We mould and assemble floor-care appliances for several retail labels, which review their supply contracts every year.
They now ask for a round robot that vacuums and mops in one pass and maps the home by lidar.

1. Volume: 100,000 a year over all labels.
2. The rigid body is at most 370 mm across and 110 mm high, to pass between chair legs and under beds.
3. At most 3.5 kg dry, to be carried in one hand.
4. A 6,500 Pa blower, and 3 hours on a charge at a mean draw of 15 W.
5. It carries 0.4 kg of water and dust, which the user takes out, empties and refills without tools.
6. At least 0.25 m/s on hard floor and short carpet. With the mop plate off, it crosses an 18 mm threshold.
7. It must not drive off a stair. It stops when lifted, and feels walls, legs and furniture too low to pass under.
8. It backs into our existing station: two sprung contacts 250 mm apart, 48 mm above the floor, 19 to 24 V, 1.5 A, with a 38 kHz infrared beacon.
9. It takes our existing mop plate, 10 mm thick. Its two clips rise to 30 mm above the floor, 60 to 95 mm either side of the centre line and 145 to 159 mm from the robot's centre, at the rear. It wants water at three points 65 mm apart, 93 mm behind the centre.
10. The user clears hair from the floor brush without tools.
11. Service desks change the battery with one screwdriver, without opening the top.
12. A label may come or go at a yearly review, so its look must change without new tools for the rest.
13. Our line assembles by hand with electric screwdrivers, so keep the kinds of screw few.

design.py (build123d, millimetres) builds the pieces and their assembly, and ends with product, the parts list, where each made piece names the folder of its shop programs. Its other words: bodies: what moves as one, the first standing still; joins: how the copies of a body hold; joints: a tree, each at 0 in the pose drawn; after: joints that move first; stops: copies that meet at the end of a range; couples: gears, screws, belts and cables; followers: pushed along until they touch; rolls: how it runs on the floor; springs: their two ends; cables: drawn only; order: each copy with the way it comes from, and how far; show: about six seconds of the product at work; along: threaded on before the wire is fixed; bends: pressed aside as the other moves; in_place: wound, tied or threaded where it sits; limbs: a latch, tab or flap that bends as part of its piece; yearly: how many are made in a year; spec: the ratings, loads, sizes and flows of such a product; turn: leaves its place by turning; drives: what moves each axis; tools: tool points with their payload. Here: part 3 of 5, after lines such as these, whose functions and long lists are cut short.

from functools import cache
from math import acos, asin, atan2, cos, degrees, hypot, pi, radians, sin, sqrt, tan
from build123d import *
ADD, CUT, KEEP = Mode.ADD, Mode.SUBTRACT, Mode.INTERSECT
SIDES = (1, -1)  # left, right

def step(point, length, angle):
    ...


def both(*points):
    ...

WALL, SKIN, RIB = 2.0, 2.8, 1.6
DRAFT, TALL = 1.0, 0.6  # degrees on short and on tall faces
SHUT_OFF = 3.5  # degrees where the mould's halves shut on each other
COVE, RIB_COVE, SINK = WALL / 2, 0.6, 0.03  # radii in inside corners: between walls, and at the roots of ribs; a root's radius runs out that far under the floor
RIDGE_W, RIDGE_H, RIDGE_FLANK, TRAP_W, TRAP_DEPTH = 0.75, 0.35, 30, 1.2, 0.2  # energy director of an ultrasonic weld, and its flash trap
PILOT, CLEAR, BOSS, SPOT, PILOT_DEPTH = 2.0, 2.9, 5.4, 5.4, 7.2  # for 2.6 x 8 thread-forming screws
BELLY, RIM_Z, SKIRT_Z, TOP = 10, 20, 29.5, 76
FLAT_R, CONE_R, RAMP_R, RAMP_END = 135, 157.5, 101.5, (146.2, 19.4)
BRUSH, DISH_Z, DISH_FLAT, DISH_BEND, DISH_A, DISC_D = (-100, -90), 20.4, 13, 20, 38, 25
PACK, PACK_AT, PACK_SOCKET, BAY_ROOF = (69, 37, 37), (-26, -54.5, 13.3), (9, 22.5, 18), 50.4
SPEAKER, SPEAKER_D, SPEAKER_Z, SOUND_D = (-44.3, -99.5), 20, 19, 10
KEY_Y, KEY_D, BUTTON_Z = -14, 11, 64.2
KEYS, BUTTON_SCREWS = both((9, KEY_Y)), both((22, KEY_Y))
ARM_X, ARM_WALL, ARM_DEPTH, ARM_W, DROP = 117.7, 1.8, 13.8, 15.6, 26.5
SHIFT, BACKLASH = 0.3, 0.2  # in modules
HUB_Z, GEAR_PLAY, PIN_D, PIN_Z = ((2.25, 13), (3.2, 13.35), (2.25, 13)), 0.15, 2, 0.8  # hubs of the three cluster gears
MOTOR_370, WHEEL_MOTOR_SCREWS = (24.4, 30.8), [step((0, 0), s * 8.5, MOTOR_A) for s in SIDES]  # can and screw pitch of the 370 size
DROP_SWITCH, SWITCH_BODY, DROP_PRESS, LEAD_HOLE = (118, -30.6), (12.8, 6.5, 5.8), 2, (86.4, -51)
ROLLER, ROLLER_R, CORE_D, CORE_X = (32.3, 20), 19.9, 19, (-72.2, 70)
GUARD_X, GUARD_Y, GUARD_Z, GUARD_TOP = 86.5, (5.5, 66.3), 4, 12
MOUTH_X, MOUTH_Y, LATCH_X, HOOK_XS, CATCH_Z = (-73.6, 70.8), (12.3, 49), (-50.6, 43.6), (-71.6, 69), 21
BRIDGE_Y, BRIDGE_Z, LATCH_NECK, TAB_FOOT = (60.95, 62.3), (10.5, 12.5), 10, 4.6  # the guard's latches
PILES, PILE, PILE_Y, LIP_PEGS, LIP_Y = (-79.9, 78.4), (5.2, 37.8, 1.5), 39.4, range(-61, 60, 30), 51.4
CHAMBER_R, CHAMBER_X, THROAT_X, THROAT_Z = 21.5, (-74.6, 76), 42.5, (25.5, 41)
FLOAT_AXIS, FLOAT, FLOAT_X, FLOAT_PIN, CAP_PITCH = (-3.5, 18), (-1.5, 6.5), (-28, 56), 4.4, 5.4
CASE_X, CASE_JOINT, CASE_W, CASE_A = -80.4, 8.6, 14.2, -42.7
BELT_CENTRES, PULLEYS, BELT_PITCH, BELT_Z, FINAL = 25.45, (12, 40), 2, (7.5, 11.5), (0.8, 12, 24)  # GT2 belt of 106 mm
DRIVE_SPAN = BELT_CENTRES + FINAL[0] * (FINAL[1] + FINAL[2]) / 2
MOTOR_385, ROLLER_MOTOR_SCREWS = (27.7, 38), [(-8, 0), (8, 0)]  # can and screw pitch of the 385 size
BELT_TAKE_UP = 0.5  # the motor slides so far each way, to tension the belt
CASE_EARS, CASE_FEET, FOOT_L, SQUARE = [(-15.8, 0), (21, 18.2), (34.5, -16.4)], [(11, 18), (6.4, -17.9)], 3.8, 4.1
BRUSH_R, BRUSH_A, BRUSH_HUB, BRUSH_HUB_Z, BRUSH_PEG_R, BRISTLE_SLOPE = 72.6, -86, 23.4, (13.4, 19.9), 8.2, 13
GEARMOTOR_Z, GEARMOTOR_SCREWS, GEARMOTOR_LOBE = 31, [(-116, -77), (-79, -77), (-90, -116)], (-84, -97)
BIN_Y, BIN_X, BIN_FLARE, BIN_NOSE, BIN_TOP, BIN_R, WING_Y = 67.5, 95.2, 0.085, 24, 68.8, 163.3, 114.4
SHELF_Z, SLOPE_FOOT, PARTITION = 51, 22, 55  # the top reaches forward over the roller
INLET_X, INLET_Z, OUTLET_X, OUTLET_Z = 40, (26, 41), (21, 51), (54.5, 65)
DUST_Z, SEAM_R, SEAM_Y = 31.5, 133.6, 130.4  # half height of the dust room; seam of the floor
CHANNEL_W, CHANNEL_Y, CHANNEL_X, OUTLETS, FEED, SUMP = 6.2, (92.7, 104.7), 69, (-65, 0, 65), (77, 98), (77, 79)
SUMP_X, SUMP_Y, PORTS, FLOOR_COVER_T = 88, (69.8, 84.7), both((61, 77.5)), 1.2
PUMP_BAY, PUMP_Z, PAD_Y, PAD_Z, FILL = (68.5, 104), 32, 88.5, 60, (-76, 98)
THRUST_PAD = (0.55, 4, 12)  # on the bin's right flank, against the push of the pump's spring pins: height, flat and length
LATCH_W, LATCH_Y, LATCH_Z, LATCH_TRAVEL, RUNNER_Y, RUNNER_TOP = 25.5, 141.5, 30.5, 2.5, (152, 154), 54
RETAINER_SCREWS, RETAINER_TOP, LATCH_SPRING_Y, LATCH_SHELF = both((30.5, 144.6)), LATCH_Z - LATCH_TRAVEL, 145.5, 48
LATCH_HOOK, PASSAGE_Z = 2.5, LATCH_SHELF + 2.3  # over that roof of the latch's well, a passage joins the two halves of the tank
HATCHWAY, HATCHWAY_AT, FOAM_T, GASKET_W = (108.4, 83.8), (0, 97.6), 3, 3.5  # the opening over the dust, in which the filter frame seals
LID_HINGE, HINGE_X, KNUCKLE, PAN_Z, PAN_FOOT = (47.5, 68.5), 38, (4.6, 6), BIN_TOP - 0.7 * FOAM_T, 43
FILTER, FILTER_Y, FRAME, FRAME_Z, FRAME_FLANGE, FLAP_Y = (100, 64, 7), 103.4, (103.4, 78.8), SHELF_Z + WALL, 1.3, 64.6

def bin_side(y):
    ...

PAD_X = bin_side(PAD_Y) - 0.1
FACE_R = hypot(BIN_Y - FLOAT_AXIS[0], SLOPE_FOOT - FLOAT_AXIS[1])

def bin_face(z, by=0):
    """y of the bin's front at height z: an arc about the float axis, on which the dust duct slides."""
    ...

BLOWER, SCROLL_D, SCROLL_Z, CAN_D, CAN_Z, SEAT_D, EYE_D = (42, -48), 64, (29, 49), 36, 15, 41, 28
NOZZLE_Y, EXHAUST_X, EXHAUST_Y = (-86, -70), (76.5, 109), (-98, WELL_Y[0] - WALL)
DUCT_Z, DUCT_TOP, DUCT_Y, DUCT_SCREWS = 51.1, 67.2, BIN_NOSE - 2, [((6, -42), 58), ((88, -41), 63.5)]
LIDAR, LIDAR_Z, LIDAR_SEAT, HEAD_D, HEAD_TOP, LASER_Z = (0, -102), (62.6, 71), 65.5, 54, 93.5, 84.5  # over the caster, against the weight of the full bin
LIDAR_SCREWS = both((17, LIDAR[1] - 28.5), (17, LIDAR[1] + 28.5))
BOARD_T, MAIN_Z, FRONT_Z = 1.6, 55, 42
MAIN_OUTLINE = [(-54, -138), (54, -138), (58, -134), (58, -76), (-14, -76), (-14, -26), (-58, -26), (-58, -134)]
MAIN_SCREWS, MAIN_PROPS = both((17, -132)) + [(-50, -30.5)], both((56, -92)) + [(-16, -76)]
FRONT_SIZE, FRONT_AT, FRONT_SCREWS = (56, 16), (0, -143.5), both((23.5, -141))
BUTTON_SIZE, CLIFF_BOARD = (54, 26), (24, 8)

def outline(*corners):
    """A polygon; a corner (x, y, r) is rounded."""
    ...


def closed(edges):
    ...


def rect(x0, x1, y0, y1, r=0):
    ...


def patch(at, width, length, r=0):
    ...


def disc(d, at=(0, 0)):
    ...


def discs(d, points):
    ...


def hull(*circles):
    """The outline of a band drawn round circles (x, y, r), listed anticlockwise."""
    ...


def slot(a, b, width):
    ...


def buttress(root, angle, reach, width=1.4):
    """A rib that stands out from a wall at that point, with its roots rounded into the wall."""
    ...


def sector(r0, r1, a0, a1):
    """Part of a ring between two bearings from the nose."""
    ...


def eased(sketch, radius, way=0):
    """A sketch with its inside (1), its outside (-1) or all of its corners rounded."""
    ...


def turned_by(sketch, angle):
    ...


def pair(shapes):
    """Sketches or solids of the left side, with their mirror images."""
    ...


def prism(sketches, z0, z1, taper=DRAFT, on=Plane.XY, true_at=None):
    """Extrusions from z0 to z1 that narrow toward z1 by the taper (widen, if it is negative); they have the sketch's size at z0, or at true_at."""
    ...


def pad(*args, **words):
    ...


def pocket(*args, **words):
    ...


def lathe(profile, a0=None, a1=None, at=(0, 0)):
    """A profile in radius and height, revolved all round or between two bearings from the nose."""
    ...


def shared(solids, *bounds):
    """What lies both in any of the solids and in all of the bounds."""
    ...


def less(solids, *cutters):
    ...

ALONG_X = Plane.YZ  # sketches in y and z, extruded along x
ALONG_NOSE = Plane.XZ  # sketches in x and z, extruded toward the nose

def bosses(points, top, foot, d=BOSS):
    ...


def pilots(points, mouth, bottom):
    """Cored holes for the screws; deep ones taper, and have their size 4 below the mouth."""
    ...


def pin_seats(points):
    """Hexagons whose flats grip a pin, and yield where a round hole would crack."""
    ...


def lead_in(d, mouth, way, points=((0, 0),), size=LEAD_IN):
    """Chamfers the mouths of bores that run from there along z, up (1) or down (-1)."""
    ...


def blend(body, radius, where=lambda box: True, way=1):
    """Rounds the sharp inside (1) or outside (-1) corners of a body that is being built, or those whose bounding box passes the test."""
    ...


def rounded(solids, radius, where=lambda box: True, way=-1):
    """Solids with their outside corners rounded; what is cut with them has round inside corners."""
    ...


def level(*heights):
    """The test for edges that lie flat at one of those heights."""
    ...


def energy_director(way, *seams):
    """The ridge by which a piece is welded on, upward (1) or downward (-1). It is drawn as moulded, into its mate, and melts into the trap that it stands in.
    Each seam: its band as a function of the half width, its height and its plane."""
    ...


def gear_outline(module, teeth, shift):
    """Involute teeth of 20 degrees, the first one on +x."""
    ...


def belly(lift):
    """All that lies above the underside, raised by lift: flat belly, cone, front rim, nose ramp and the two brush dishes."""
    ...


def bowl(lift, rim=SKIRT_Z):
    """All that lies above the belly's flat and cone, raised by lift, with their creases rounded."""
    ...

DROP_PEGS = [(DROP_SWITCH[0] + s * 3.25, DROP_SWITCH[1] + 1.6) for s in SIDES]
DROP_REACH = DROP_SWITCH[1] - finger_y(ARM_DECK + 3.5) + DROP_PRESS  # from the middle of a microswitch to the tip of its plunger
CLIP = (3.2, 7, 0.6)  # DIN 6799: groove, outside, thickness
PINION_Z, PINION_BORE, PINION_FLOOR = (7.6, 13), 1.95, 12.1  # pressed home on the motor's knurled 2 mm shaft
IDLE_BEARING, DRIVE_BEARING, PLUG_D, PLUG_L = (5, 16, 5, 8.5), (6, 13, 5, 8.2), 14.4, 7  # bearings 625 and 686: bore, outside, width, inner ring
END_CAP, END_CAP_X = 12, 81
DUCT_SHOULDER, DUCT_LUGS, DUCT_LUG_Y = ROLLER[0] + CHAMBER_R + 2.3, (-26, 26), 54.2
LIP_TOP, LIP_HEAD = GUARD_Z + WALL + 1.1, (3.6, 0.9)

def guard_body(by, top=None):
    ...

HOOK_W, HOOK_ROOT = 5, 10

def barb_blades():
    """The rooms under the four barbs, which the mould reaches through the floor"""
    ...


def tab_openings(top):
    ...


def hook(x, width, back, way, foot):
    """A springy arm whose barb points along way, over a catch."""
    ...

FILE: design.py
def make_guard_blank():
    """As moulded, with the pegs for the lip at their full length."""
    y, z = ROLLER
    collar = lambda by: rect(CHAMBER_X[0] - by, CHAMBER_X[1] + by, y - CHAMBER_R - 0.2 - by, y + CHAMBER_R + 0.2 + by)
    with BuildPart() as guard:
        add(guard_body(0))
        hollow = less(guard_body(WALL, 18), prism(eased(collar(1.8), 2.8)[0] - eased(collar(0.2), 1.2), 19, 2, -DRAFT, true_at=GUARD_TOP))  # on both sides of the collar
        add(rounded(hollow, 0.5, lambda box: box.min.Z < GUARD_TOP), mode=CUT)
        add(shared(prism(rect(CHAMBER_X[1] + 1, END_CAP_X + 2, y - 1, y + 1), z - END_CAP / 2 - 0.1, 2, -DRAFT)
                   + prism(rect(END_CAP_X + 0.45, END_CAP_X + 2, y - 5, y + 5), z + 2, 2, -TALL), guard_body(1).fuse(*prism(rect(70, 85, 20, 45), 11, 30, 0))))  # the rest of the end cap
        outside = CHAMBER_R + WALL + 0.7
        ribs = [patch((x, y + s * outside), 1.4, 3.2) for s, xs in ((-1, (-52, 34)), (1, (-69, 69))) for x in xs] + [patch((x, 50), 3.2, 1.4) for x in (CHAMBER_X[0] - WALL - 0.6, CHAMBER_X[1] + WALL + 0.6)]
        lugs = [less(rib, *prism(collar(WALL + 0.05), GUARD_TOP, 20, -DRAFT)) for rib in prism(ribs, 2, GUARD_TOP + 3, true_at=GUARD_TOP)]
        add(shared(lugs, guard_body(1).fuse(*prism(rect(-85, 85, 6, 60), GUARD_TOP, 30, 0))))  # locate it on the housing
        pad(rect(*MOUTH_X, GUARD_Y[0] + 2.4, MOUTH_Y[0] + 0.5), 9.8, 7.9, 0)  # front bar
        pad([patch((x, PILE_Y), PILE[0] + 0.6, PILE[1] + 0.6) for x in PILES], GUARD_Z + 2.1, GUARD_Z, 0)
        pad(discs(2, [(x, LIP_Y) for x in LIP_PEGS]), GUARD_Z + 1, LIP_TOP + LIP_HEAD[1] * (LIP_HEAD[0] / 2) ** 2, 0)
        add(prism(rect(*MOUTH_X, *MOUTH_Y), 2, GUARD_TOP + 1, 0) + tab_openings(GUARD_TOP + 1) + shared(barb_blades(), prism(rect(-90, 90, GUARD_Y[0] + 1.35, 70), 0, 30, 0)).solids()
            + prism(disc(25.8, ROLLER), -90, CASE_X + 0.3, 0, ALONG_X) + prism(disc(16.9, ROLLER), -82, -73, 0, ALONG_X), mode=CUT)
        add([hook(x, HOOK_W, GUARD_Y[0] + 0.05, 1, GUARD_TOP - 1) for x in HOOK_XS] + [hook(x, LATCH_NECK, BRIDGE_Y[1] - 0.05, -1, BRIDGE_Z[0] + 0.5) for x in LATCH_X])
        pad(pair(rect(78, GUARD_X - 0.2, 64.3, GUARD_Y[1] - 0.1)), 10.2, 8.3, 0)  # flats on the rear corners
        for x in LATCH_X:  # each latch rocks on a bridge; its tab hangs below that, so that pushing the tab forward draws the barb back
            low, high, back = BRIDGE_Z[0], GUARD_TOP, GUARD_Y[1] - 0.1
            pad([rect(x + s * 13.8, x + s * 15.6, BRIDGE_Y[0] - 1, BRIDGE_Y[1] + 1) for s in SIDES], 8.2, BRIDGE_Z[1], TALL)
            pad(rect(x - 14.5, x + 14.5, *BRIDGE_Y), *BRIDGE_Z, 0)
            pad(rect(x - LATCH_NECK / 2, x + LATCH_NECK / 2, BRIDGE_Y[1] - 0.5, 64) + rect(x - 10, x + 10, 63, back) + rect(x - 13.3, x + 13.3, 64.6, back), low, high, 0)
            pad(rect(x - 10, x + 10, 64.7, back) + disc(1.4, (x, 64.2)), low, TAB_FOOT, TALL)
    return guard.part


def make_roller_guard():
    pegs = [(x, LIP_Y) for x in LIP_PEGS]
    with BuildPart() as guard:
        add(make_guard_blank())
        pocket(discs(LIP_HEAD[0], pegs), LIP_TOP, GUARD_TOP, 0)
        pad(discs(LIP_HEAD[0], pegs), LIP_TOP, LIP_TOP + LIP_HEAD[1], 0)  # heat-staked over the lip
    return guard.part


def make_guard_lip():
    top, edge = GUARD_Z + WALL, MOUTH_Y[1]
    with BuildPart() as lip:
        pad(outline((42.65, 0.6), (43.35, 0), (edge - 0.1, top), (53.6, top), (53.6, LIP_TOP), (edge - 0.2, LIP_TOP)), MOUTH_X[0] + 0.3, MOUTH_X[1] - 0.3, 0, ALONG_X)
        pocket(discs(2.1, [(x, LIP_Y) for x in LIP_PEGS]), top - 0.5, top + 2, 0)
    return lip.part


def make_pile_strip():
    with BuildPart() as strip:
        pad(patch((0, 0), *PILE[:2], 0.5), 0, PILE[2], 0)
    return strip.part


def lip_reach():
    """Beyond the edge of the duct's lip, which the bin presses back by 0.3."""
    return prism(rect(50, 100, -10, 70) - disc(2 * FACE_R + 0.6, FLOAT_AXIS), -80, 80, 0, ALONG_X)


DUCT_FLOOR, DUCT_SKIRT, DUCT_BROW, DUCT_LIP = THROAT_Z[0] + 1.1, 17, 43.2, 0.7


def make_dust_duct():
    """Snaps into the housing's throat. Its floor runs level onto the sill of the inlet; its thin lips lie outward along the bin and slide on it as the housing floats, and the skirt covers the inlet's foot at full float."""
    z, half, top = sum(THROAT_Z) / 2, (THROAT_Z[1] - THROAT_Z[0]) / 2, THROAT_Z[1]
    nose, brow = DUCT_LUG_Y - 1.8, bin_face(DUCT_BROW) + 0.4

    def section(y, by):
        return patch((0, 0), 2 * (THROAT_X + by), 2 * (half + by), 2 + by).moved(Location(Plane((0, y, z), x_dir=(1, 0, 0), z_dir=(0, 1, 0))))

    def flared(start, knee, edge):
        """The two side lips, turned about the float axis."""
        right = [(FACE_R - 16, THROAT_X + start), (FACE_R - 7, THROAT_X + start + 0.1), (FACE_R - 3.4, THROAT_X + knee), (FACE_R + 1, THROAT_X + edge)]
        return lathe(right + [(r, -x) for r, x in right[::-1]], 80, 125).moved(Location(Plane((0, *FLOAT_AXIS), x_dir=(0, 1, 0), z_dir=(1, 0, 0))))

    sill, foot = bin_face(DUCT_FLOOR), bin_face(DUCT_SKIRT)
    outside = outline((DUCT_SHOULDER, THROAT_Z[0] - 0.8), (sill - 2.2, THROAT_Z[0] - 1), (foot - 0.6, DUCT_SKIRT), (70, DUCT_SKIRT - 0.1), (70, DUCT_BROW + 0.1), (brow - DUCT_LIP, DUCT_BROW), (brow - DUCT_LIP, top + 0.3),
                      (DUCT_SHOULDER, top + 0.2))
    inside = outline((DUCT_SHOULDER, DUCT_FLOOR), (sill - 1, DUCT_FLOOR - 0.15), (foot + 0.3, DUCT_SKIRT + 0.7), (71, DUCT_SKIRT + 0.6), (71, DUCT_BROW + 1), (brow, DUCT_BROW + 1), (brow, top + 0.3 - DUCT_LIP),
                     (DUCT_SHOULDER, top - 1.1))
    with BuildPart() as duct:
        loft([section(nose, 0.1), section(DUCT_SHOULDER, 0.2)])
        add(shared(prism(outside, -60, 60, 0, ALONG_X), flared(0.9, 1.3, 6.2)))
        add([lug for x in DUCT_LUGS for lug in prism(outline((nose + 0.1, top), (DUCT_LUG_Y - 0.05, top), (DUCT_LUG_Y - 0.05, top + 0.8), (DUCT_LUG_Y - 0.6, top + 0.8)), x - 5, x + 5, 0, ALONG_X)])
        loft([section(nose - 1, -1.2), section(DUCT_SHOULDER, -1.1)], mode=CUT)
        add(shared(prism(inside, -60, 60, 0, ALONG_X), flared(-1.1, 0.3, 5.2)), mode=CUT)
        add(lip_reach(), mode=CUT)
    return duct.part


# ---- The roller's drive
DRIVE_SHAFTS = [(0, 0), (BELT_CENTRES, 0), (DRIVE_SPAN, 0)]
DRIVE_PIN_Z, DRIVE_SEAT = -0.55, ARM_WALL - DRIVE_BEARING[2]


def case_plan(by, ears=()):
    plan = hull((0, 0, 11.3 + by), (BELT_CENTRES, 0, 14.2 + by)) + disc(21.8 + 2 * by, DRIVE_SHAFTS[2])
    inward = lambda p: step(p, 3.4, 0 if p[0] < 0 else degrees(atan2(-p[1], min(BELT_CENTRES - p[0], 0))))
    return plan + [slot(p, inward(p), BOSS + 0.2) for p in ears] if ears else plan


def make_drive_case():
    with BuildPart() as case:
        pad(case_plan(1.7, CASE_EARS + CASE_FEET), CASE_JOINT, 0, TALL)
        pocket(case_plan(0), CASE_JOINT + 1, ARM_WALL, TALL, true_at=ARM_WALL)
        add(prism(discs(BOSS - 0.1, CASE_FEET), 0, -FOOT_L, TALL) + prism(disc(16.4, DRIVE_SHAFTS[2]), 0, DRIVE_SEAT - 1.5, TALL) + prism(disc(4.6, DRIVE_SHAFTS[1]), ARM_WALL + 0.2, -1.6, 0))
        slots = [slot((x - BELT_TAKE_UP, y), (x + BELT_TAKE_UP, y), d) for d, places in ((10.1, DRIVE_SHAFTS[:1]), (2.7, ROLLER_MOTOR_SCREWS)) for x, y in places]
        add(prism(slots + [disc(10.6, DRIVE_SHAFTS[2])], -8, ARM_WALL + 0.1, 0) + prism(disc(DRIVE_BEARING[1] - 0.09, DRIVE_SHAFTS[2]), ARM_WALL + 1, DRIVE_SEAT, 0)
            + prism(pin_seats(DRIVE_SHAFTS[1:2]), 3, DRIVE_PIN_Z, 0) + pilots(CASE_EARS, CASE_JOINT + 0.1, 1.4) + pilots(CASE_FEET, -FOOT_L - 0.1, CASE_JOINT - 1.8), mode=CUT)
        lead_in(PIN_D, ARM_WALL + 0.2, -1, DRIVE_SHAFTS[1:2], 0.3)
        lead_in(DRIVE_BEARING[1] - 0.09, ARM_WALL, -1, DRIVE_SHAFTS[2:])
    return case.part


def make_drive_cover():
    with BuildPart() as cover:
        pad(case_plan(1.7), CASE_JOINT, CASE_W, TALL)
        pad(case_plan(1, CASE_EARS), CASE_JOINT, CASE_JOINT + WALL, 0)
        room = lambda by: rounded(prism(eased(case_plan(by), 1), CASE_JOINT - 1, CASE_W - RIB, TALL, true_at=CASE_JOINT), RIB_COVE, level(CASE_W - RIB))
        add(room(0), mode=CUT)
        middle = rect(-4, DRIVE_SPAN + 4, -30, 30)
        add(less(prism(case_plan(0.5) - middle, CASE_W - 1, CASE_JOINT, TALL), room(-1.1)))
        pad(case_plan(0) - case_plan(-1) - middle, CASE_JOINT, CASE_JOINT - 1.2, 10)  # spigots at both ends
        pad(disc(4.6, DRIVE_SHAFTS[1]), CASE_W - 1, CASE_W - RIB - 0.35, 0)
        add(prism(discs(CLEAR, CASE_EARS), 0, CASE_W, 0) + prism(disc(PIN_D + 0.1, DRIVE_SHAFTS[1]), 10, DRIVE_PIN_Z + 14.05, 0), mode=CUT)
        lead_in(PIN_D + 0.1, CASE_W - RIB - 0.35, 1, DRIVE_SHAFTS[1:2], 0.3)
    return cover.part


def pulley_r(teeth):
    return teeth * BELT_PITCH / 2 / pi - 0.254  # tips of GT2 teeth


def pulley_outline(teeth):
    r = pulley_r(teeth)
    return disc(2 * r) - discs(1.15, [step((0, 0), r - 0.2, 360 * (k + 0.5) / teeth) for k in range(teeth)])


def make_motor_pulley():
    with BuildPart() as pulley:
        pad(pulley_outline(PULLEYS[0]), BELT_Z[0] - 2, BELT_Z[1] + 0.1, 0)
        pad(disc(10), BELT_Z[1] + 0.1, BELT_Z[1] + 0.95, 0)
        pocket(disc(2.24), 0, BELT_Z[1], 0)  # pressed home on the motor's knurled 2.3 shaft
        lead_in(2.24, BELT_Z[0] - 2, 1, size=0.3)
    return pulley.part


def make_pulley_gear():
    with BuildPart() as pulley:
        pad(pulley_outline(PULLEYS[1]), BELT_Z[0] - 0.1, BELT_Z[1] + 0.3, 0)
        pad(disc(27), BELT_Z[0] - 1, BELT_Z[0] - 0.1, 0)
        pocket(disc(20) - disc(5.4), CASE_W, BELT_Z[0] + 0.9, 0)
        pad(gear_outline(*FINAL[:2], SHIFT), ARM_WALL + 0.35, BELT_Z[0] - 1, 0)
        pad(disc(4.6), BELT_Z[1], BELT_Z[1] + 0.6, 0)
        pocket(disc(PIN_D + 0.15), 0, CASE_W, 0)
        lead_in(PIN_D + 0.15, ARM_WALL + 0.35, 1, size=0.3)
    return pulley.part


def make_roller_gear():
    """With the shaft for bearing 686 and the square that turns the roller."""
    plug = CASE_X - CORE_X[0] + 1.2
    with BuildPart() as gear:
        pad(gear_outline(FINAL[0], FINAL[2], -SHIFT), ARM_WALL + 0.4, BELT_Z[0] - 1.4, 0)
        pocket(disc(13.4) - disc(6.4), CASE_W, ARM_WALL + 2.4, 0)
        pad(disc(DRIVE_BEARING[3] - 0.6), ARM_WALL + 0.5, ARM_WALL, 0)
        pad(disc(DRIVE_BEARING[0] + 0.09), ARM_WALL, DRIVE_SEAT, 0)
        pad(disc(DRIVE_BEARING[0] - 0.1), DRIVE_SEAT, plug + 0.2, TALL)
        pad(patch((0, 0), SQUARE, SQUARE, 0.4), plug + 0.2, plug - 4.4, TALL, true_at=plug - 4)
        pocket(disc(2.6), CASE_W, plug + 1, TALL)
        add(lathe([(SQUARE / 2 - 0.4, plug - 4.4), (4, plug - 4.4), (4, plug - 2)]), mode=CUT)  # pointed, to find its socket
    return gear.part


def make_belt():
    band = lambda by: hull((0, 0, pulley_r(PULLEYS[0]) + by), (BELT_CENTRES, 0, pulley_r(PULLEYS[1]) + by))
    with BuildPart() as belt:
        pad(band(0.65) - band(0), *BELT_Z, 0)
    return belt.part


# ================================================================ Bin and tank: dust in the middle, water at both sides
def bin_plan(by=0, wing=114.6):
    right = [(bin_side(BIN_NOSE) - by, BIN_NOSE + by, 4 - by), (bin_side(WING_Y) - by, WING_Y + by), (wing - 2 * by, WING_Y + by), (wing - 2 * by, 175)]
    return (outline(*right, *[(-c[0], *c[1:]) for c in right[::-1]]) & disc(2 * (BIN_R - by))).face()


def bin_profile(by=0):
    front = [(bin_face(z, by), z) for z in (SHELF_Z + by, DUST_Z, SLOPE_FOOT)]
    return closed([Edge.make_three_point_arc(*front), *Wire.make_polygon([front[2], (BIN_Y + 0.3 + by, 5), (180, 5), (180, 80), (15, 80), (15, SHELF_Z + by), front[0]], close=False).edges()])


def latch_well():
    x = LATCH_W + 0.3
    return (rounded(prism(rect(-x, x, LATCH_Y, 175), 20, PASSAGE_Z, TALL, true_at=62), COVE, lambda box: box.max.Y < RUNNER_Y[0] and box.max.Z > 21)
            + prism(eased(rect(-x, x, RUNNER_Y[0] - 0.3, 175), RIB_COVE), 20, BIN_TOP + 3, TALL, true_at=62)
            + prism(rect(-x - 2.4, x + 2.4, RUNNER_Y[0] - 0.15, RUNNER_Y[1] + 0.15, 0.5), 20, RUNNER_TOP, TALL, true_at=RUNNER_TOP))


def retainer_plan(by=0):
    right = [(36.6 + by, 131.8 - by), (40 + by, 136, 4 + by), (33 + by, 159 + by)]
    return outline(*right, *[(-c[0], *c[1:]) for c in right[::-1]])


CLIP_ROOF = SKIRT_Z + 1.5


def clip_pockets(by=0):
    """From below, for the mop plate's clips."""
    clip, top = rect(59 - by, 96.4 + by, 90, 170) & (disc(2 * (160 + 2 * by)) - disc(2 * (144 - by))), CLIP_ROOF + by
    return pair(rounded(prism(eased(clip, 1.2 + by), 5, top, TALL, true_at=20), COVE, level(top)))


def channel(width):
    bend = (CHANNEL_X + 1, CHANNEL_Y[1])
    return (slot((-CHANNEL_X, CHANNEL_Y[0]), (CHANNEL_X, CHANNEL_Y[0]), width) + [slot((0, CHANNEL_Y[0]), (0, CHANNEL_Y[1]), width), slot((0, CHANNEL_Y[1]), bend, width), slot(bend, FEED, width)]).face()


def sump(width):
    return slot((-PORTS[0][0], PORTS[0][1] + 0.5), (SUMP[0], PORTS[0][1] + 0.5), width)


def bin_ports():
    """The dust inlet and the air outlet."""
    return (prism(rect(-INLET_X, INLET_X, *INLET_Z, 2), 0, -bin_face(INLET_Z[0]) - 3, TALL, ALONG_NOSE, true_at=-65), prism(rect(*OUTLET_X, *OUTLET_Z, 2), 0, -BIN_NOSE - 3, TALL, ALONG_NOSE, true_at=-BIN_NOSE))


def pad_notch():
    return prism(rect(BIN_X - 3, 104, PAD_Y - 6, PAD_Y + 6), 75, PAD_Z, SHUT_OFF, true_at=PAD_Z)


def hatchway(by=0, r=1):
    return patch(HATCHWAY_AT, HATCHWAY[0] + 2 * by, HATCHWAY[1] + 2 * by, r)


LID_TOP, LID_LAP, KERB_Y = BIN_TOP + WALL, GASKET_W + 1.5, HATCHWAY_AT[1] - HATCHWAY[1] / 2
LID_X, LID_END, PAN_EDGE = HATCHWAY[0] / 2 + LID_LAP, KERB_Y + HATCHWAY[1] + LID_LAP, BIN_NOSE + 0.4
LID_OPEN = 180 - 2 * degrees(atan2(LID_TOP - LID_HINGE[1], LID_HINGE[0] - PAN_EDGE))  # it lies down on the front edge of the pan


def pan_underside():
    """The tank lid is sunk under the bin's lid; both ends are ramps, and the weld runs down the front one."""
    low, x = PAN_Z - RIB, LID_X + 0.3 + RIB
    side = outline((PAN_EDGE + 1.9, BIN_TOP + 1), (PAN_EDGE + 1.9, BIN_TOP), (PAN_FOOT, low), (LID_END + 1, low), (LID_END + 1 + BIN_TOP + 1 - low, BIN_TOP + 1))
    return shared(prism(side, -70, 70, 0, ALONG_X), prism(rect(-x, x, 20, 160) & disc(2 * (BIN_R - WALL - 0.4)), LID_TOP, 60, TALL, true_at=BIN_TOP)).solid()


def bin_floor():
    """All that lies above the floor: over the shelf, behind the front wall, and over the humps of the sump and of the retainer's bed."""
    sump_top, bed_top = BELLY + FLOOR_COVER_T + 4, RETAINER_TOP + WALL
    with BuildPart() as room:
        add(shared(prism(eased(bin_profile(WALL), 3), -114, 114, 0, ALONG_X), bowl(SKIN, CLIP_ROOF + 1.7 - SKIN)))
        add(rounded(prism(sump(8.4), sump_top, BELLY, -20, true_at=sump_top - RIB), 1.5, level(sump_top)), mode=CUT)
        blend(room, 1.4, lambda box: level(BELLY + SKIN)(box) and box.size.X > 0.1, -1)
        add(rounded(prism(eased(retainer_plan(0.3 + WALL), 3), 5, bed_top, TALL, true_at=RETAINER_TOP), WALL, level(bed_top)), mode=CUT)
        blend(room, 2.2, lambda box: abs(box.center().X) < PARTITION and WING_Y < box.center().Y < BIN_R, -1)
    return room.part


def bin_rooms():
    """Dust, the two halves of the tank with their passage, and the dry bay of the pump."""
    inside, floor, half, well = bin_plan(WALL, BIN_R), bin_floor(), RIB / 2 - 0.05, LATCH_W + 0.2 + WALL
    dust, bay = rect(half - PARTITION, PARTITION - half, 0, LATCH_Y - WALL + 0.1), rect(PUMP_BAY[0], 111, 57 + RIB, PUMP_BAY[1])
    tank = inside - rect(-PARTITION - half, PARTITION + half, 0, LATCH_Y) - rect(PUMP_BAY[0] - RIB, 111, 57, PUMP_BAY[1] + RIB) - rect(-well, well, 0, 175)
    room = lambda plan, low: prism(plan, BIN_TOP + 2, low, TALL, true_at=BIN_TOP)
    rooms = [shared(room(eased(plan, 2), 5), floor) for plan in (inside & dust, inside & bay, *tank.faces())] + room(rect(-well - 4, well + 4, LATCH_Y, RUNNER_Y[0] - 0.2 - WALL), PASSAGE_Z + WALL)
    return [rounded(solid, radius, lambda box: box.min.Z < BIN_TOP)[0] for solid, radius in zip(rooms, (COVE, COVE, RIB / 2, RIB / 2, RIB / 2))]


def make_bin():
    bed, (proud, flat, length) = BELLY + FLOOR_COVER_T, THRUST_PAD
    ramp = [(flat / 2, proud), (length / 2, -0.2), (length / 2, -1)]
    with BuildPart() as room:
        add(bin_rooms())
        pocket(rect(-PARTITION, PARTITION, KERB_Y - RIB, KERB_Y), FRAME_Z + 5, SHELF_Z, -TALL)  # kerb for the filter's gasket
        blend(room, RIB_COVE, lambda box: box.min.Z < BIN_TOP and abs(box.center().Y - KERB_Y) < 3, -1)
        pocket(pair(buttress((PARTITION - 0.9, 127.7), 180, 5.1)), FRAME_Z, 5, -TALL)  # carry the filter frame
        pocket([buttress((bin_side(PAD_Y) - 2.25, PAD_Y), degrees(atan2(BIN_FLARE, -1)), 9.4), buttress((PUMP_BAY[0] + 0.25, 73.7), 0, 4.25)], PUMP_Z + 12, 5, -TALL)  # steady the pump
        pocket(pair(buttress((LATCH_W + 0.3 + WALL, sum(RUNNER_Y) / 2), 0, 2.4, 5.9)), RUNNER_TOP + WALL, 20, -TALL)  # over the latch's runners
        add(clip_pockets(1.7), mode=CUT)
        pocket([patch((x, LATCH_Y + 0.5), 5.6, 3) for x, _ in RETAINER_SCREWS], RETAINER_TOP + 8.5, RETAINER_TOP, -TALL)
        add(prism(channel(5.4), 5, bed + 2.6, 0) + bosses(RETAINER_SCREWS, RETAINER_TOP + 8.5, RETAINER_TOP) + prism(discs(3.2, [SUMP, FEED]), 5, 23, TALL, true_at=20), mode=CUT)
    with BuildPart() as tub:
        add(shared(prism(eased(bin_plan(), COVE, 1), BIN_TOP, 6, TALL), prism(eased(bin_profile(), COVE, 1), -125, 125, 0, ALONG_X), belly(0)))
        add(shared(prism(pair([turned_by(rect(-0.6, 0.6, FLAT_R - 0.5, 143.6), -a) for a in (28.6, 35, 42)]), 5, 20, 0), belly(-1.2), prism(disc(400), BELLY, 30, 0)))  # ribs for the mop plate
        pad(outline(*[(-bin_side(PAD_Y + s * y) - x, PAD_Y + s * y) for s in SIDES for y, x in ramp[::s]]), BIN_TOP, PAD_Z, TALL)  # thrust pad
        add(room.part, mode=CUT)
        add(latch_well() + clip_pockets() + rounded(prism(retainer_plan(0.3), 5, RETAINER_TOP, TALL, true_at=RETAINER_TOP), COVE, level(RETAINER_TOP)), mode=CUT)
        pocket([rect(-SUMP_X - 0.2, SUMP_X + 0.2, SUMP_Y[0] - 0.2, SUMP_Y[1] + 0.2, 2.2), channel(CHANNEL_W + 0.4)], 5, bed, 0)
        floor = lambda by: bin_plan(2.6 + by) & disc(2 * (SEAM_R - by)) & rect(-110, 110, SUMP_Y[0] - 5 * by, SEAM_Y - by)
        pocket(floor(0) - floor(0.6), 5, BELLY + 0.3, 0)  # seam round the flat that the mop plate lies on
        add(rounded(prism(sump(5), 5, bed + 2.4, 0), COVE, level(bed + 2.4)) + prism(channel(2.2), 5, bed + 1.2, 0) + prism(discs(3.6, PORTS), bed, bed + 5, 0) + prism(discs(1.4, [SUMP, FEED]), bed, 24, 0)
            + prism(discs(1.6, both((45.4, 112.4))), 5, BELLY + 0.4, 0) + pilots(RETAINER_SCREWS, RETAINER_TOP - 0.1, RETAINER_TOP + PILOT_DEPTH), mode=CUT)
        add([s for port in bin_ports() for s in port] + pad_notch() + [pan_underside()], mode=CUT)
    return tub.part


def make_sump_cover():
    with BuildPart() as cover:
        pad(rect(-SUMP_X, SUMP_X, *SUMP_Y, 2), BELLY, BELLY + FLOOR_COVER_T, 0)
        cross, fork = (-82, 78), [(79.4, 78 + s * 1.6) for s in SIDES]  # marks that tell its two ends apart
        pocket([patch(cross, 6.6, 0.8) + patch(cross, 0.8, 6.6)] + [slot(p, step(p, 1.8, s * 90), 0.8) + [slot(p, step(p, 1.2, s * a), 0.8) for a in (-30, 210)] for p, s in zip(fork, SIDES)], BELLY - 1, BELLY + 0.2, 0)
        edge = lambda by: rect(by - SUMP_X, SUMP_X - by, SUMP_Y[0] + by, SUMP_Y[1] - by, 3 - by)
        energy_director(1, (lambda w: edge(1.6 - w) - edge(1.6 + w), BELLY + FLOOR_COVER_T, Plane.XY))
    return cover.part


def make_channel_cover():
    with BuildPart() as cover:
        pad(channel(CHANNEL_W), BELLY, BELLY + FLOOR_COVER_T, 0)
        outlets = [(x, CHANNEL_Y[0]) for x in OUTLETS]
        add(prism(discs(1.1, outlets), BELLY - 1, BELLY + 2, 0) + prism(discs(3, outlets), BELLY - 1, BELLY + 0.25, 0), mode=CUT)
        pocket((disc(4.8, outlets[1]) - disc(3.8, outlets[1])) & rect(-3, 3, CHANNEL_Y[0], CHANNEL_Y[1]), BELLY - 1, BELLY + 0.2, 0)  # half ring behind the middle outlet
        energy_director(1, (lambda w: channel(4 + 2 * w) - channel(4 - 2 * w), BELLY + FLOOR_COVER_T, Plane.XY))
    return cover.part


def tank_weld():
    """One unbroken ridge over the middle of every wall that holds water. On the partitions it leaves the front seam, and runs down the pan's ramp and round the hatchway."""
    low, (x, y) = PAN_Z - RIB, [c + size / 2 + TRAP_W / 2 + 0.05 for c, size in zip(HATCHWAY_AT, HATCHWAY)]
    rim = lambda by: bin_plan(WALL / 2 + by) - rect(-LATCH_W - 1.3 - by, LATCH_W + 1.3 + by, RUNNER_Y[0] - 1.3 - by, 175)
    bay = lambda by: rect(PUMP_BAY[0] - RIB / 2 - by, 110, 57 + RIB / 2 - by, PUMP_BAY[1] + RIB / 2 + by)
    side = [(BIN_NOSE + WALL / 2, BIN_TOP), (PAN_EDGE + 1.9, BIN_TOP), (PAN_FOOT, low), (y, low)]
    partitions = Wire.make_polygon([(s * x, *corner) for s in SIDES for corner in side[::s]], close=False)
    start, crest = Pos(x, *side[0]) * Location(ALONG_NOSE), RIDGE_W / 2 - (TRAP_DEPTH + RIDGE_H) * tan(radians(RIDGE_FLANK))
    trap, ridge = rect(-TRAP_W / 2, TRAP_W / 2, 0, TRAP_DEPTH), outline((-crest, -RIDGE_H), (crest, -RIDGE_H), (RIDGE_W / 2, TRAP_DEPTH), (-RIDGE_W / 2, TRAP_DEPTH))
    sweep(trap.moved(start), partitions, transition=Transition.RIGHT, mode=CUT)
    energy_director(-1, (lambda w: rim(-w) - rim(w) - rect(BIN_X - 3, 104, PAD_Y - 6.6, PAD_Y + 6.6) + ((bay(w) - bay(-w)) & bin_plan(WALL / 2)), BIN_TOP, Plane.XY))
    sweep(ridge.moved(start), partitions, transition=Transition.RIGHT)


def make_tank_lid():
    rail = outline((90, 48), (BIN_X + 2.5, 48, 2), (BIN_X + 2.5, BIN_Y), (bin_side(WING_Y) + 2.5, WING_Y + 1), (90, WING_Y + 1))  # rides on the wall of the bay
    pan = outline((PAN_EDGE, LID_TOP + 1), (PAN_EDGE, LID_TOP), (PAN_FOOT, PAN_Z, RIB), (LID_END + 0.3, PAN_Z, RIB), (LID_END + 0.3 + LID_TOP + 1 - PAN_Z, LID_TOP + 1))
    (y, z), hinges = LID_HINGE, both((HINGE_X, LID_HINGE[0]))
    jaws = [(x + s * (KNUCKLE[1] / 2 + 1.55), y) for x, _ in hinges for s in SIDES]
    with BuildPart() as lid:
        pad(bin_plan() + pair(rail) - rect(-LATCH_W - 0.3, LATCH_W + 0.3, RUNNER_Y[0] - 0.3, 175), BIN_TOP, LID_TOP, 0)
        add(pan_underside())
        pad([patch(p, 17.8, 11.2, 2) for p in hinges], PAN_Z, z - 8.4, TALL)
        add(rounded(shared(prism(pan, -70, 70, 0, ALONG_X), prism(rect(-LID_X - 0.3, LID_X + 0.3, 20, 160), LID_TOP + 1, 60, TALL, true_at=PAN_Z)), RIB / 2, lambda box: box.min.Z < LID_TOP + 0.5), mode=CUT)
        add(prism(hatchway(0.1), 60, 80, 0) + prism(hatchway(0.7, 1.6), PAN_Z, PAN_Z - 0.7, 45) + rounded(prism([patch(p, 14.8, 8.4, 0.8) for p in hinges], LID_TOP, z - 7, TALL, true_at=PAN_Z), RIB_COVE, level(z - 7)), mode=CUT)
        pad([patch(p, 2.5, 4.4) for p in jaws], z - 7.5, z + 1.8, TALL, true_at=z)  # the hinge pins snap in, and jump out if the lid is forced
        for x, _ in jaws:
            add(prism(patch((x, y), 3.4, PIN_D - 0.44), z + 3, z - 6.5, TALL, true_at=z) + prism([disc(PIN_D, LID_HINGE), outline((y, z), (y + 1.6, z + 2.6), (y - 1.6, z + 2.6))], x - 1.7, x + 1.7, 0, ALONG_X), mode=CUT)
        pad([rect(x0, x1, BIN_NOSE + WALL + 0.2, BIN_NOSE + WALL + 1.4) for x0, x1 in ((-85, -64), (64, 85))] + pair(sector(BIN_R - WALL - 1.4, BIN_R - WALL - 0.2, 141, 153)), BIN_TOP + 1, BIN_TOP - 1.5, 0)  # tongues
        pad(rect(PAD_X - 6.1, PAD_X - 4.7, PAD_Y + 2, PAD_Y + 7), BIN_TOP + 1, BIN_TOP - 3, 0)  # backs the pump's pads
        pad(disc(24, FILL) + slot(FILL, step(FILL, 19, 90), 14), BIN_TOP + 1, BIN_TOP - 1.2, 0)
        add(prism(disc(20.4, FILL) + slot(FILL, step(FILL, 19, 90), 10.4), LID_TOP + 1, LID_TOP - 1.2, 0) + prism(disc(14, FILL), 60, 80, 0), mode=CUT)
        tank_weld()
    return lid.part


def make_fill_plug():
    with BuildPart() as plug:
        add(lathe([(0.65, 0), (10, 0), (10, -1.2), (7.3, -1.2), (7.3, -3.4), (7.7, -3.6), (6.6, -5.4), (5.4, -5.4), (5.4, -1.4), (0.65, -1.4)]))  # the hole vents the tank
        pad(slot((0, 8), (0, 13), 8), 0, -1.2, 0)  # pull tab
    return plug.part


MESH_T, FILTER_BED, FILTER_SHEET = 0.5, FRAME_Z + RIB, (FILTER[0] - 0.4, FILTER[1] - 0.4)
MESH_SHEET = (FILTER[0] - 1.8, FILTER[1] - 1.8)  # lies flat between the frame's corner radii
FILTER_Z = FILTER_BED + MESH_T + FOAM_T


def make_bin_lid():
    y, z = LID_HINGE
    with BuildPart() as lid:
        pad(hatchway(LID_LAP, 2.5), PAN_Z, LID_TOP, 0)
        pocket(hatchway(LID_LAP - 1.2, 1.3) + patch((0, LID_END), 20, 6), PAN_Z - 1, BIN_TOP, 0)  # the rim lies on the tank lid; its gap takes a fingernail
        pad([patch((x, FILTER_Y), 1.4, FILTER[1] - 1) for x in (1.2 - FILTER[0] / 2, 0, FILTER[0] / 2 - 1.2)], BIN_TOP + 0.5, FILTER_Z + FILTER[2] + 0.1, TALL)  # hold the filter against the draught
        add(pair(prism(disc(KNUCKLE[0], LID_HINGE) + rect(y, KERB_Y - LID_LAP + 0.6, PAN_Z, LID_TOP) - disc(PIN_D + 0.15, LID_HINGE), HINGE_X - KNUCKLE[1] / 2, HINGE_X + KNUCKLE[1] / 2, 0, ALONG_X)))
    return lid.part


def make_filter_frame():
    width, length, _ = FILTER
    cells = [patch((cx, FILTER_Y + s * 15), 21.6, 28, 1) for cx in (-35.4, -11.8, 11.8, 35.4) for s in SIDES]
    front, seat = HATCHWAY_AT[1] - FRAME[1] / 2, FILTER_Y - length / 2
    with BuildPart() as frame:
        pad(patch(HATCHWAY_AT, *FRAME, 1), FRAME_Z, FILTER_BED + 8, TALL, true_at=FRAME_Z + 2.5)
        pad(patch(HATCHWAY_AT, FRAME[0] + 3, FRAME[1] + 3, 2), FRAME_Z, FRAME_Z + FRAME_FLANGE, 0)  # carries the gasket out through the hatchway
        pocket([patch((0, FILTER_Y), width - 0.09, length - 0.09, 1), rect(-width / 2, width / 2, front + 1.7, seat - 1.7, 1)], BIN_TOP, FILTER_BED, TALL, true_at=FILTER_BED + 5)
        blend(frame, RIB / 2, level(FILTER_BED))
        pocket(rect(-width / 2 + 1, width / 2 - 1, front - 2, front + 3), BIN_TOP, FRAME_Z + 4.6, TALL)  # the clean air leaves over the front rim
        pad(patch((0, seat - 0.85), 14, 1.5), FILTER_BED + 7, BIN_TOP - 0.5, TALL)  # tab to lift it by
        pocket(cells + [patch((0, FLAP_Y), 2 * INLET_X + 6, 1.8)], FRAME_Z - 1, FILTER_BED + 0.1, 0)
    return frame.part


def filter_layer(size, thickness):
    with BuildPart() as sheet:
        pad(patch((0, 0), *size, 1), 0, thickness, 0)
    return sheet.part


def make_mesh():
    return filter_layer(MESH_SHEET, MESH_T)


def make_prefilter():
    return filter_layer(FILTER_SHEET, FOAM_T)


def foam_ring(opening, width=GASKET_W, corner=2):
    with BuildPart() as gasket:
        pad(patch((0, 0), *[size + 2 * width for size in opening], corner) - patch((0, 0), *opening, 1), 0, FOAM_T, 0)
    return gasket.part


FRAME_GASKET_W, FRAME_GASKET_R, SEAL_T, SEAL_BEND = 3.3, 2.8, 0.8, 0.4


def make_lid_gasket():
    """A thin lip that points outward: the shut lid bends it by 0.4, with 2 N all round, and the suction presses it home."""
    root, tip = BIN_TOP - SEAL_T, PAN_Z - SEAL_BEND
    edge = lambda by, z: hatchway(by, by + 0.7).moved(Pos(0, 0, z))
    with BuildPart() as gasket:
        loft([edge(1.1, BIN_TOP), edge(3.3, tip + 0.9), edge(3.3, tip)], ruled=True)
        loft([edge(0.8, root), edge(2.9, tip)], mode=CUT)
        pad(hatchway(1, 1.7), root, BIN_TOP, 0)
        pocket(hatchway(-1.4), PAN_Z, LID_TOP, 0)
    return gasket.part


def make_filter_gasket():
    """Round the filter frame; the bin's walls squeeze it by a quarter of its width."""
    return foam_ring(FRAME, FRAME_GASKET_W, FRAME_GASKET_R)


FLAP_LINE = [(bin_face(z, WALL + 0.55), z) for z in (INLET_Z[0] - 2.5, INLET_Z[0] + 2.5, sum(INLET_Z) / 2, INLET_Z[1] - 3, INLET_Z[1] + 2)] + [(FLAP_Y, FRAME_Z - 2)]  # the middle of its leaf


def make_inlet_flap():
    """Hangs from the filter frame over the inlet; the draught lifts it."""
    half = [(y, z, 0.4) for y, z in FLAP_LINE] + [(FLAP_Y, FRAME_Z - 1, 0.93), (FLAP_Y, FILTER_BED, 0.93), (FLAP_Y, FILTER_BED, 2), (FLAP_Y, FILTER_BED + 1.2, 2)]
    with BuildPart() as flap:
        pad(outline(*[(y + s * t, z) for s in SIDES for y, z, t in half[::s]]), -INLET_X - 3, INLET_X + 3, 0, ALONG_X)
    return flap.part


LATCH_RIBS = (-17.6, -8.7, 0, 8.7, 17.6)


def latch_seat():
    right = [(3.8, LATCH_SHELF, 0.8), (3.8, LATCH_SHELF - 6, 0.6), (5.4, LATCH_SHELF - 6, 0.6), (5.4, LATCH_SHELF + 1.8, 2)]
    return outline(*right, *[(-c[0], *c[1:]) for c in right[::-1]])


def latch_hollow():
    cells = rect(1.7 - LATCH_W, LATCH_W - 1.7, LATCH_Z - 1, LID_TOP - 1.8) - [rect(x - 0.6, x + 0.6, 0, 90) for x in LATCH_RIBS] - latch_seat()
    cores = shared(prism(cells, 1 - RUNNER_Y[0], -170, TALL, ALONG_NOSE, true_at=-RUNNER_Y[0]), prism(disc(2 * BIN_R - 6), 0, 90, 0))
    return rounded(cores, RIB_COVE, lambda box: box.max.Y > RUNNER_Y[0] and box.max.Z > LATCH_Z)

def over_latch_foot():
    """The cells are open below, where the mould's halves shut on each other."""
    return prism(rect(-40, 40, LATCH_Z, 90), 1 - RUNNER_Y[0], -170, SHUT_OFF, ALONG_NOSE, true_at=-RUNNER_Y[1])


def make_bin_latch():
    """Pressed down by the thumb, it draws its hook out from behind the shell's lip."""
    front = -RUNNER_Y[0]
    with BuildPart() as latch:
        pad(rect(-LATCH_W, LATCH_W, LATCH_Z, LID_TOP), front, -170, TALL, ALONG_NOSE)
        add(over_latch_foot(), mode=KEEP)
        ridges = [(BIN_R - 1 + out, z + up, 0 if out else RIB_COVE) for z in (52, 56, 60) for out, up in ((0, 0), (1, 0.2), (1, 1.4), (0, 1.6))]  # for the thumb
        add(lathe([(140, 20), (BIN_R - 1, 20), *ridges, (BIN_R - 1, 80), (140, 80)], 160, 200), mode=KEEP)
        pad(rect(-LATCH_W - 2.4, LATCH_W + 2.4, LATCH_Z, RUNNER_TOP), front, -RUNNER_Y[1], 0, ALONG_NOSE)
        pad(outline((154, LID_TOP - 1), (160.5, LID_TOP - 1), (160.5, LID_TOP + LATCH_HOOK), (159.2, LID_TOP + LATCH_HOOK), (154, LID_TOP - 0.1)), -8, 8, 0, ALONG_X)
        add(latch_hollow(), mode=CUT)
        pad(latch_seat(), front, -LATCH_Y - 0.6, TALL, ALONG_NOSE)
    return latch.part


def make_latch_retainer():
    cells = [rect(x - 4.15, x + 4.15, 136.5, 148.8) for x in (-14.4, -4.8, 4.8, 14.4)] + pair([rect(20, 24.8, 136.5, 141.3), rect(20, 24.8, 142.6, 148.8)])
    with BuildPart() as retainer:
        add(shared(rounded(prism(retainer_plan(), RETAINER_TOP, 5, TALL), RIB / 2, level(RETAINER_TOP)), belly(0).fuse(*prism(disc(340), RETAINER_TOP - 3, 60, 0))))
        pocket(rect(-LATCH_W - 0.4, LATCH_W + 0.4, RUNNER_Y[0] - 1.4, 175), RETAINER_TOP + 1, 5, -TALL, true_at=RETAINER_TOP)
        hollows = retainer_plan(-RIB) - outline((-26.6, 135), (26.6, 135), (26.6, 140.5), (40, 140.5), (40, 170), (-40, 170), (-40, 140.5), (-26.6, 140.5))
        add(rounded(shared(prism(eased(hollows, 1.6), RETAINER_TOP + 1, 5, TALL, true_at=RETAINER_TOP), bowl(WALL)), 0.4, lambda box: box.min.Z < RETAINER_TOP), mode=CUT)
        pad(disc(4.4, (0, LATCH_SPRING_Y)), RETAINER_TOP, RETAINER_TOP + 3)
        add(rounded(prism(cells, 5, RETAINER_TOP - RIB, TALL, true_at=20), RIB / 2, lambda box: box.max.Z > 6) + prism(discs(SPOT, RETAINER_SCREWS), 5, RETAINER_TOP - WALL, TALL, true_at=RETAINER_TOP - WALL) + prism(discs(CLEAR, RETAINER_SCREWS), 20, 35, 0), mode=CUT)
    return retainer.part


# ================================================================ Air path from the bin to the blower and the vents
DUCT_X = (25, 63.6)


def duct_plan(by=0):
    x0, x1 = DUCT_X[0] + by, DUCT_X[1] - by
    return outline((OUTLET_X[0] - RIB + by, DUCT_Y - by), (OUTLET_X[0] - RIB + by, 17 + by / 3), (30.8 + by, -4 + by / 3), (30.8 + by, -25 - by / 5), (x0, -40 - by / 5), (x0, -65 + by, 16 - by),
                   (x1, -65 + by, 19 - by), (x1, -by / 4), (OUTLET_X[1] + RIB - by, 17 - by / 3), (OUTLET_X[1] + RIB - by, DUCT_Y - by))


MOUTH_FLANGE = rect(OUTLET_X[0] - 4.5, OUTLET_X[1] + 4.5, DUCT_Y - 1.8, DUCT_Y)


def duct_mouth():
    return prism(rect(OUTLET_X[0] + 0.3, OUTLET_X[1] - 0.3, DUCT_Y - 4, DUCT_Y + 4), DUCT_TOP + 1, OUTLET_Z[0], SHUT_OFF, true_at=DUCT_TOP)


def make_intake_duct():
    with BuildPart() as duct:
        pad(duct_plan() + eased(MOUTH_FLANGE + rect(OUTLET_X[0] - RIB, OUTLET_X[1] + RIB, 18, DUCT_Y), RIB / 2, 1), DUCT_TOP, DUCT_Z, TALL)
        rooms = prism(duct_plan(RIB), DUCT_TOP + 1, DUCT_Z + RIB, TALL, true_at=DUCT_TOP)
        for ((x, y), seat), root in zip(DUCT_SCREWS, DUCT_X):  # hollow arms to the two screws
            end = x + (3.5 if x > root else -3.5)
            pad(slot((x, y), (root, y), 9.8), DUCT_TOP, seat, TALL)
            rooms += prism(outline((root, y - 3.5, 1), (end, y - 3.5, 3), (end, y + 3.5, 3), (root, y + 3.5, 1)), DUCT_TOP + 1, seat + WALL, TALL, true_at=DUCT_TOP)
        add(rounded(rooms, RIB / 2, lambda box: box.min.Z < DUCT_TOP), mode=CUT)
        add(prism([disc(EYE_D, BLOWER)] + discs(CLEAR, [p for p, _ in DUCT_SCREWS]), DUCT_Z - 1, DUCT_TOP - 1, 0) + duct_mouth(), mode=CUT)
    return duct.part


def make_duct_lid():
    with BuildPart() as lid:
        pad(duct_plan() + MOUTH_FLANGE, DUCT_TOP, DUCT_TOP + RIB, 0)
        pad(duct_plan(RIB + 0.15) - duct_plan(RIB + 1.25), DUCT_TOP, DUCT_TOP - 1.5, 0)
        energy_director(-1, (lambda w: duct_plan(1.05 - w) - duct_plan(1.05 + w) - rect(0, 70, DUCT_Y - 4, DUCT_Y), DUCT_TOP, Plane.XY))
    return lid.part


OUTLET = (OUTLET_X[1] - OUTLET_X[0], OUTLET_Z[1] - OUTLET_Z[0])


def make_outlet_gasket():
    return foam_ring(OUTLET)


def make_blower_gasket():
    with BuildPart() as gasket:
        pad(disc(EYE_D + 2 * GASKET_W) - disc(EYE_D), 0, FOAM_T, 0)
    return gasket.part


def make_blower_seat():
    with BuildPart() as seat:
        add(lathe([(14, BELLY + SKIN), (SEAT_D / 2 + 0.03, BELLY + SKIN, COVE), (SEAT_D / 2 + 0.13, 22), (CAN_D / 2 - 0.03, 22), (CAN_D / 2 - 0.03, CAN_Z), (14, CAN_Z)]))
    return seat.part


EXHAUST_FOAM, PAD_FOAM = (EXHAUST_X[1] - EXHAUST_X[0], EXHAUST_Y[1] - EXHAUST_Y[0], 10), (60, 30, 1.5)


def foam_block(size):
    with BuildPart() as block:
        pad(patch((0, 0), *size[:2], 1), 0, size[2], 0)
    return block.part


def make_exhaust_foam():
    return foam_block(EXHAUST_FOAM)


def make_battery_pad():
    return foam_block(PAD_FOAM)


# ================================================================ Bare boards
def board(sketch, holes, thickness=BOARD_T):
    with BuildPart() as bare:
        pad(sketch - discs(CLEAR, holes) if holes else sketch, 0, thickness, 0)
    return bare.part


FRONT_HOLES, BUTTON_HOLES, CLIFF_T = [(x, y - FRONT_AT[1]) for x, y in FRONT_SCREWS], [(x, y - KEY_Y) for x, y in BUTTON_SCREWS], 1.0


def make_main_board():
    return board(outline(*[(*p, 1) for p in MAIN_OUTLINE]), MAIN_SCREWS)


def make_front_board():
    return board(patch((0, 0), *FRONT_SIZE, 1), FRONT_HOLES)


def make_button_board():
    return board(patch((0, 0), *BUTTON_SIZE, 1), BUTTON_HOLES)


def make_cliff_board():
    return board(patch((0, 0), *CLIFF_BOARD, 3.9), [], CLIFF_T)


# ================================================================ Bought parts, to their catalogue sizes
def pan_screw(d, length, head, height, point):
    with BuildPart() as screw:
        add(lathe([(0, -length), (d / 2 - point[0], -length), (d / 2, point[1] - length), (d / 2, 0), (head / 2, 0), (head / 2, 0.57 * height), (0.33 * head, height), (0, height)]))
        pocket(patch((0, 0), 2.7, 0.6) + patch((0, 0), 0.6, 2.7), height + 1, height - 1.2, 0)
    return screw.part


def make_tapping_screw():
    return pan_screw(2.6, 8, 4.9, 2.16, (1.05, 2.08))


def make_machine_screw(length=5):
    return pan_screw(2.5, length, 5, 2.1, (0.3, 0.3))


def ring(bore, outside, width):
    with BuildPart() as part:
        pad(disc(outside) - disc(bore), 0, width, 0)
    return part.part


def inner_ring(bearing):
    return ring(bearing[0], bearing[3], bearing[2])


def outer_ring(bearing):
    """With the balls and shields."""
    return ring(bearing[3] + 0.1, *bearing[1:3])


def make_pin(d=PIN_D, length=14):
    c = d / 10
    with BuildPart() as pin:
        add(lathe([(0, 0), (d / 2 - c, 0), (d / 2, c), (d / 2, length - c), (d / 2 - c, length), (0, length)]))
    return pin.part


def make_clip():
    with BuildPart() as clip:
        pad(disc(CLIP[1]) - disc(CLIP[0]) - outline((0, -1.35), (4, -1.9), (4, 1.9), (0, 1.35)), 0, CLIP[2], 0)
    return clip.part


def terminals(size, screws):
    return [step((0, 0), size[0] / 2 - 3, degrees(atan2(y, x)) + 90) for x, y in screws]


def motor_can(size, boss, shaft, screws):
    """A brushed motor's can and magnets; its face lies on z = 0."""
    d, length = size
    with BuildPart() as can:
        add(lathe([(shaft / 2 + 0.03, 1.7), (boss / 2, 1.7), (boss / 2, 0), (d / 2, 0, 0.8), (d / 2, -length, 0.5), (shaft / 2 + 0.03, -length), (shaft / 2 + 0.03, 3 - length), (d / 2 - 3.6, 3 - length), (d / 2 - 3.6, -4), (shaft / 2 + 0.03, -4)]))
        pocket(discs(2.5, screws), 1, -3.9, 0)
        pad(discs(1.6, terminals(size, screws)), 1 - length, -length - 2, 0)
    return can.part


def motor_rotor(size, shaft, reach, magnet=0):
    d, length = size
    with BuildPart() as rotor:
        pad(disc(shaft), reach, -length - 0.5, 0)
        pad(disc(d - 8), -4.2, 3.2 - length, 0)
        if magnet:
            pad(disc(magnet), -length - 0.4, -length - 3, 0)  # disc of the Hall encoder
    return rotor.part


def make_wheel_motor():
    return motor_can(MOTOR_370, 6.4, 2, WHEEL_MOTOR_SCREWS)


def make_wheel_rotor():
    return motor_rotor(MOTOR_370, 2, PINION_FLOOR, 14)


def make_roller_motor():
    return motor_can(MOTOR_385, 10, 2.3, ROLLER_MOTOR_SCREWS)


def make_roller_rotor():
    return motor_rotor(MOTOR_385, 2.3, BELT_Z[1])


def make_gearmotor():
    with BuildPart() as unit:
        pad(hull((*BRUSH, 14.4), (*GEARMOTOR_LOBE, 13.5)), 25, 40, 0)
        pad([slot(p, GEARMOTOR_LOBE if k else BRUSH, 6.4) for k, p in enumerate(GEARMOTOR_SCREWS)], GEARMOTOR_Z, GEARMOTOR_Z + WALL, 0)
        pad(disc(24.4, GEARMOTOR_LOBE), 40, 58, 0)
        add(prism(discs(CLEAR, GEARMOTOR_SCREWS), 25, 40, 0) + prism(disc(8.1, BRUSH), 24, 36.1, 0), mode=CUT)
    return unit.part


def make_gearmotor_shaft():
    with BuildPart() as shaft:
        pad(disc(8), BRUSH_HUB_Z[1], 36, 0)
        pad(patch((0, 0), 5, 5), BRUSH_HUB_Z[1], BRUSH_HUB_Z[0] + 3.1, 0)
        pocket(disc(2.5), BRUSH_HUB_Z[0], 23.5, 0)
    return shaft.part


def make_blower():
    """Scroll with its eye on top, its nozzle toward the left and the motor below."""
    nozzle = lambda by: rect(0, EXHAUST_X[0] - BLOWER[0] + by, NOZZLE_Y[0] - BLOWER[1] + by, NOZZLE_Y[1] - BLOWER[1] - by)
    volute = lambda by: hull((0, 0, SCROLL_D / 2 - 2 - by), (0, -8, SCROLL_D / 2 - 2 - by)) + nozzle(by)
    with BuildPart() as unit:
        pad(volute(0), *SCROLL_Z, 0)
        pad(disc(CAN_D), CAN_Z, SCROLL_Z[0], 0)
        add(prism(volute(1.5), SCROLL_Z[0] + 1.5, SCROLL_Z[1] - 1.5, 0) + prism(disc(EYE_D), 40, 60, 0) + prism(disc(3.06), CAN_Z + 3, 35, 0), mode=CUT)
    return unit.part


def make_impeller():
    vane = outline((10, -0.4), (19, 3.6), (23.6, 9.6), (23, 10.2), (18.5, 4.3), (10, 0.4))
    with BuildPart() as rotor:
        pad(disc(3), CAN_Z + 3.1, 36, 0)
        pad(disc(52), SCROLL_Z[0] + 2.5, SCROLL_Z[0] + 4, 0)
        pad([turned_by(vane, 40 * k) for k in range(9)], SCROLL_Z[0] + 3, SCROLL_Z[1] - 2.5, 0)
    return rotor.part


def make_lidar_base():
    lobe = step(LIDAR, 42, 90)  # the belt drive of the head
    with BuildPart() as base:
        pad(disc(60, LIDAR) + slot(LIDAR, lobe, 24), *LIDAR_Z, 0)
        pad([slot(p, LIDAR, 6.2) for p in LIDAR_SCREWS], LIDAR_SEAT - WALL, LIDAR_SEAT, 0)
        add(prism(discs(CLEAR, LIDAR_SCREWS), 60, 70, 0) + prism(disc(20.1, LIDAR), 75, LIDAR_Z[0] + 2, 0), mode=CUT)
    return base.part


def make_lidar_head():
    with BuildPart() as head:
        add(lathe([(0, LIDAR_Z[0] + 2.1), (10, LIDAR_Z[0] + 2.1), (10, LIDAR_Z[1] + 0.4), (HEAD_D / 2, LIDAR_Z[1] + 0.4), (HEAD_D / 2, HEAD_TOP, 1.5), (0, HEAD_TOP)]))
        pocket([disc(6, (-11, LASER_Z)), disc(9, (10, LASER_Z))], 30, 20, 0, ALONG_NOSE)  # laser and lens
    return head.part


def make_battery():
    """Four 18650 cells, two by two, with their protection board in a sleeve and a socket for the lead."""
    with BuildPart() as pack:
        pad(rect(-PACK[1] / 2, PACK[1] / 2, 0, PACK[2], 9.2), -PACK[0] / 2, PACK[0] / 2, 0, ALONG_X)
        pad(rect(PACK_SOCKET[0] - 6.5, PACK_SOCKET[0] + 6.5, PACK[1] / 2 - 1, PACK[1] / 2 + 7.6), PACK_SOCKET[2], PACK_SOCKET[2] + 9, 0)
    return pack.part


def make_speaker():
    with BuildPart() as speaker:
        pad(disc(SPEAKER_D), 0, 4, 0)
        pad(disc(12), 4, 5.5, 0)
    return speaker.part


def make_drop_switch():
    with BuildPart() as switch:
        pad(patch((0, 0), *SWITCH_BODY[:2]) - discs(2, [(x - DROP_SWITCH[0], y - DROP_SWITCH[1]) for x, y in DROP_PEGS]), 0, SWITCH_BODY[2], 0)
        pad([rect(x - 0.45, x + 0.45, 3, 6) for x in (-5, 0, 5)], 2.7, 3.1, 0)
        pocket(patch((0, 2.9), 3, 1.3), 4, SWITCH_BODY[1] / 2 - 3 - DROP_PRESS, 0, ALONG_NOSE)
    return switch.part


def make_drop_plunger():
    with BuildPart() as plunger:
        pad(patch((0, 2.9), 2.9, 1.2), DROP_REACH, SWITCH_BODY[1] / 2 - 3, 0, ALONG_NOSE)
    return plunger.part
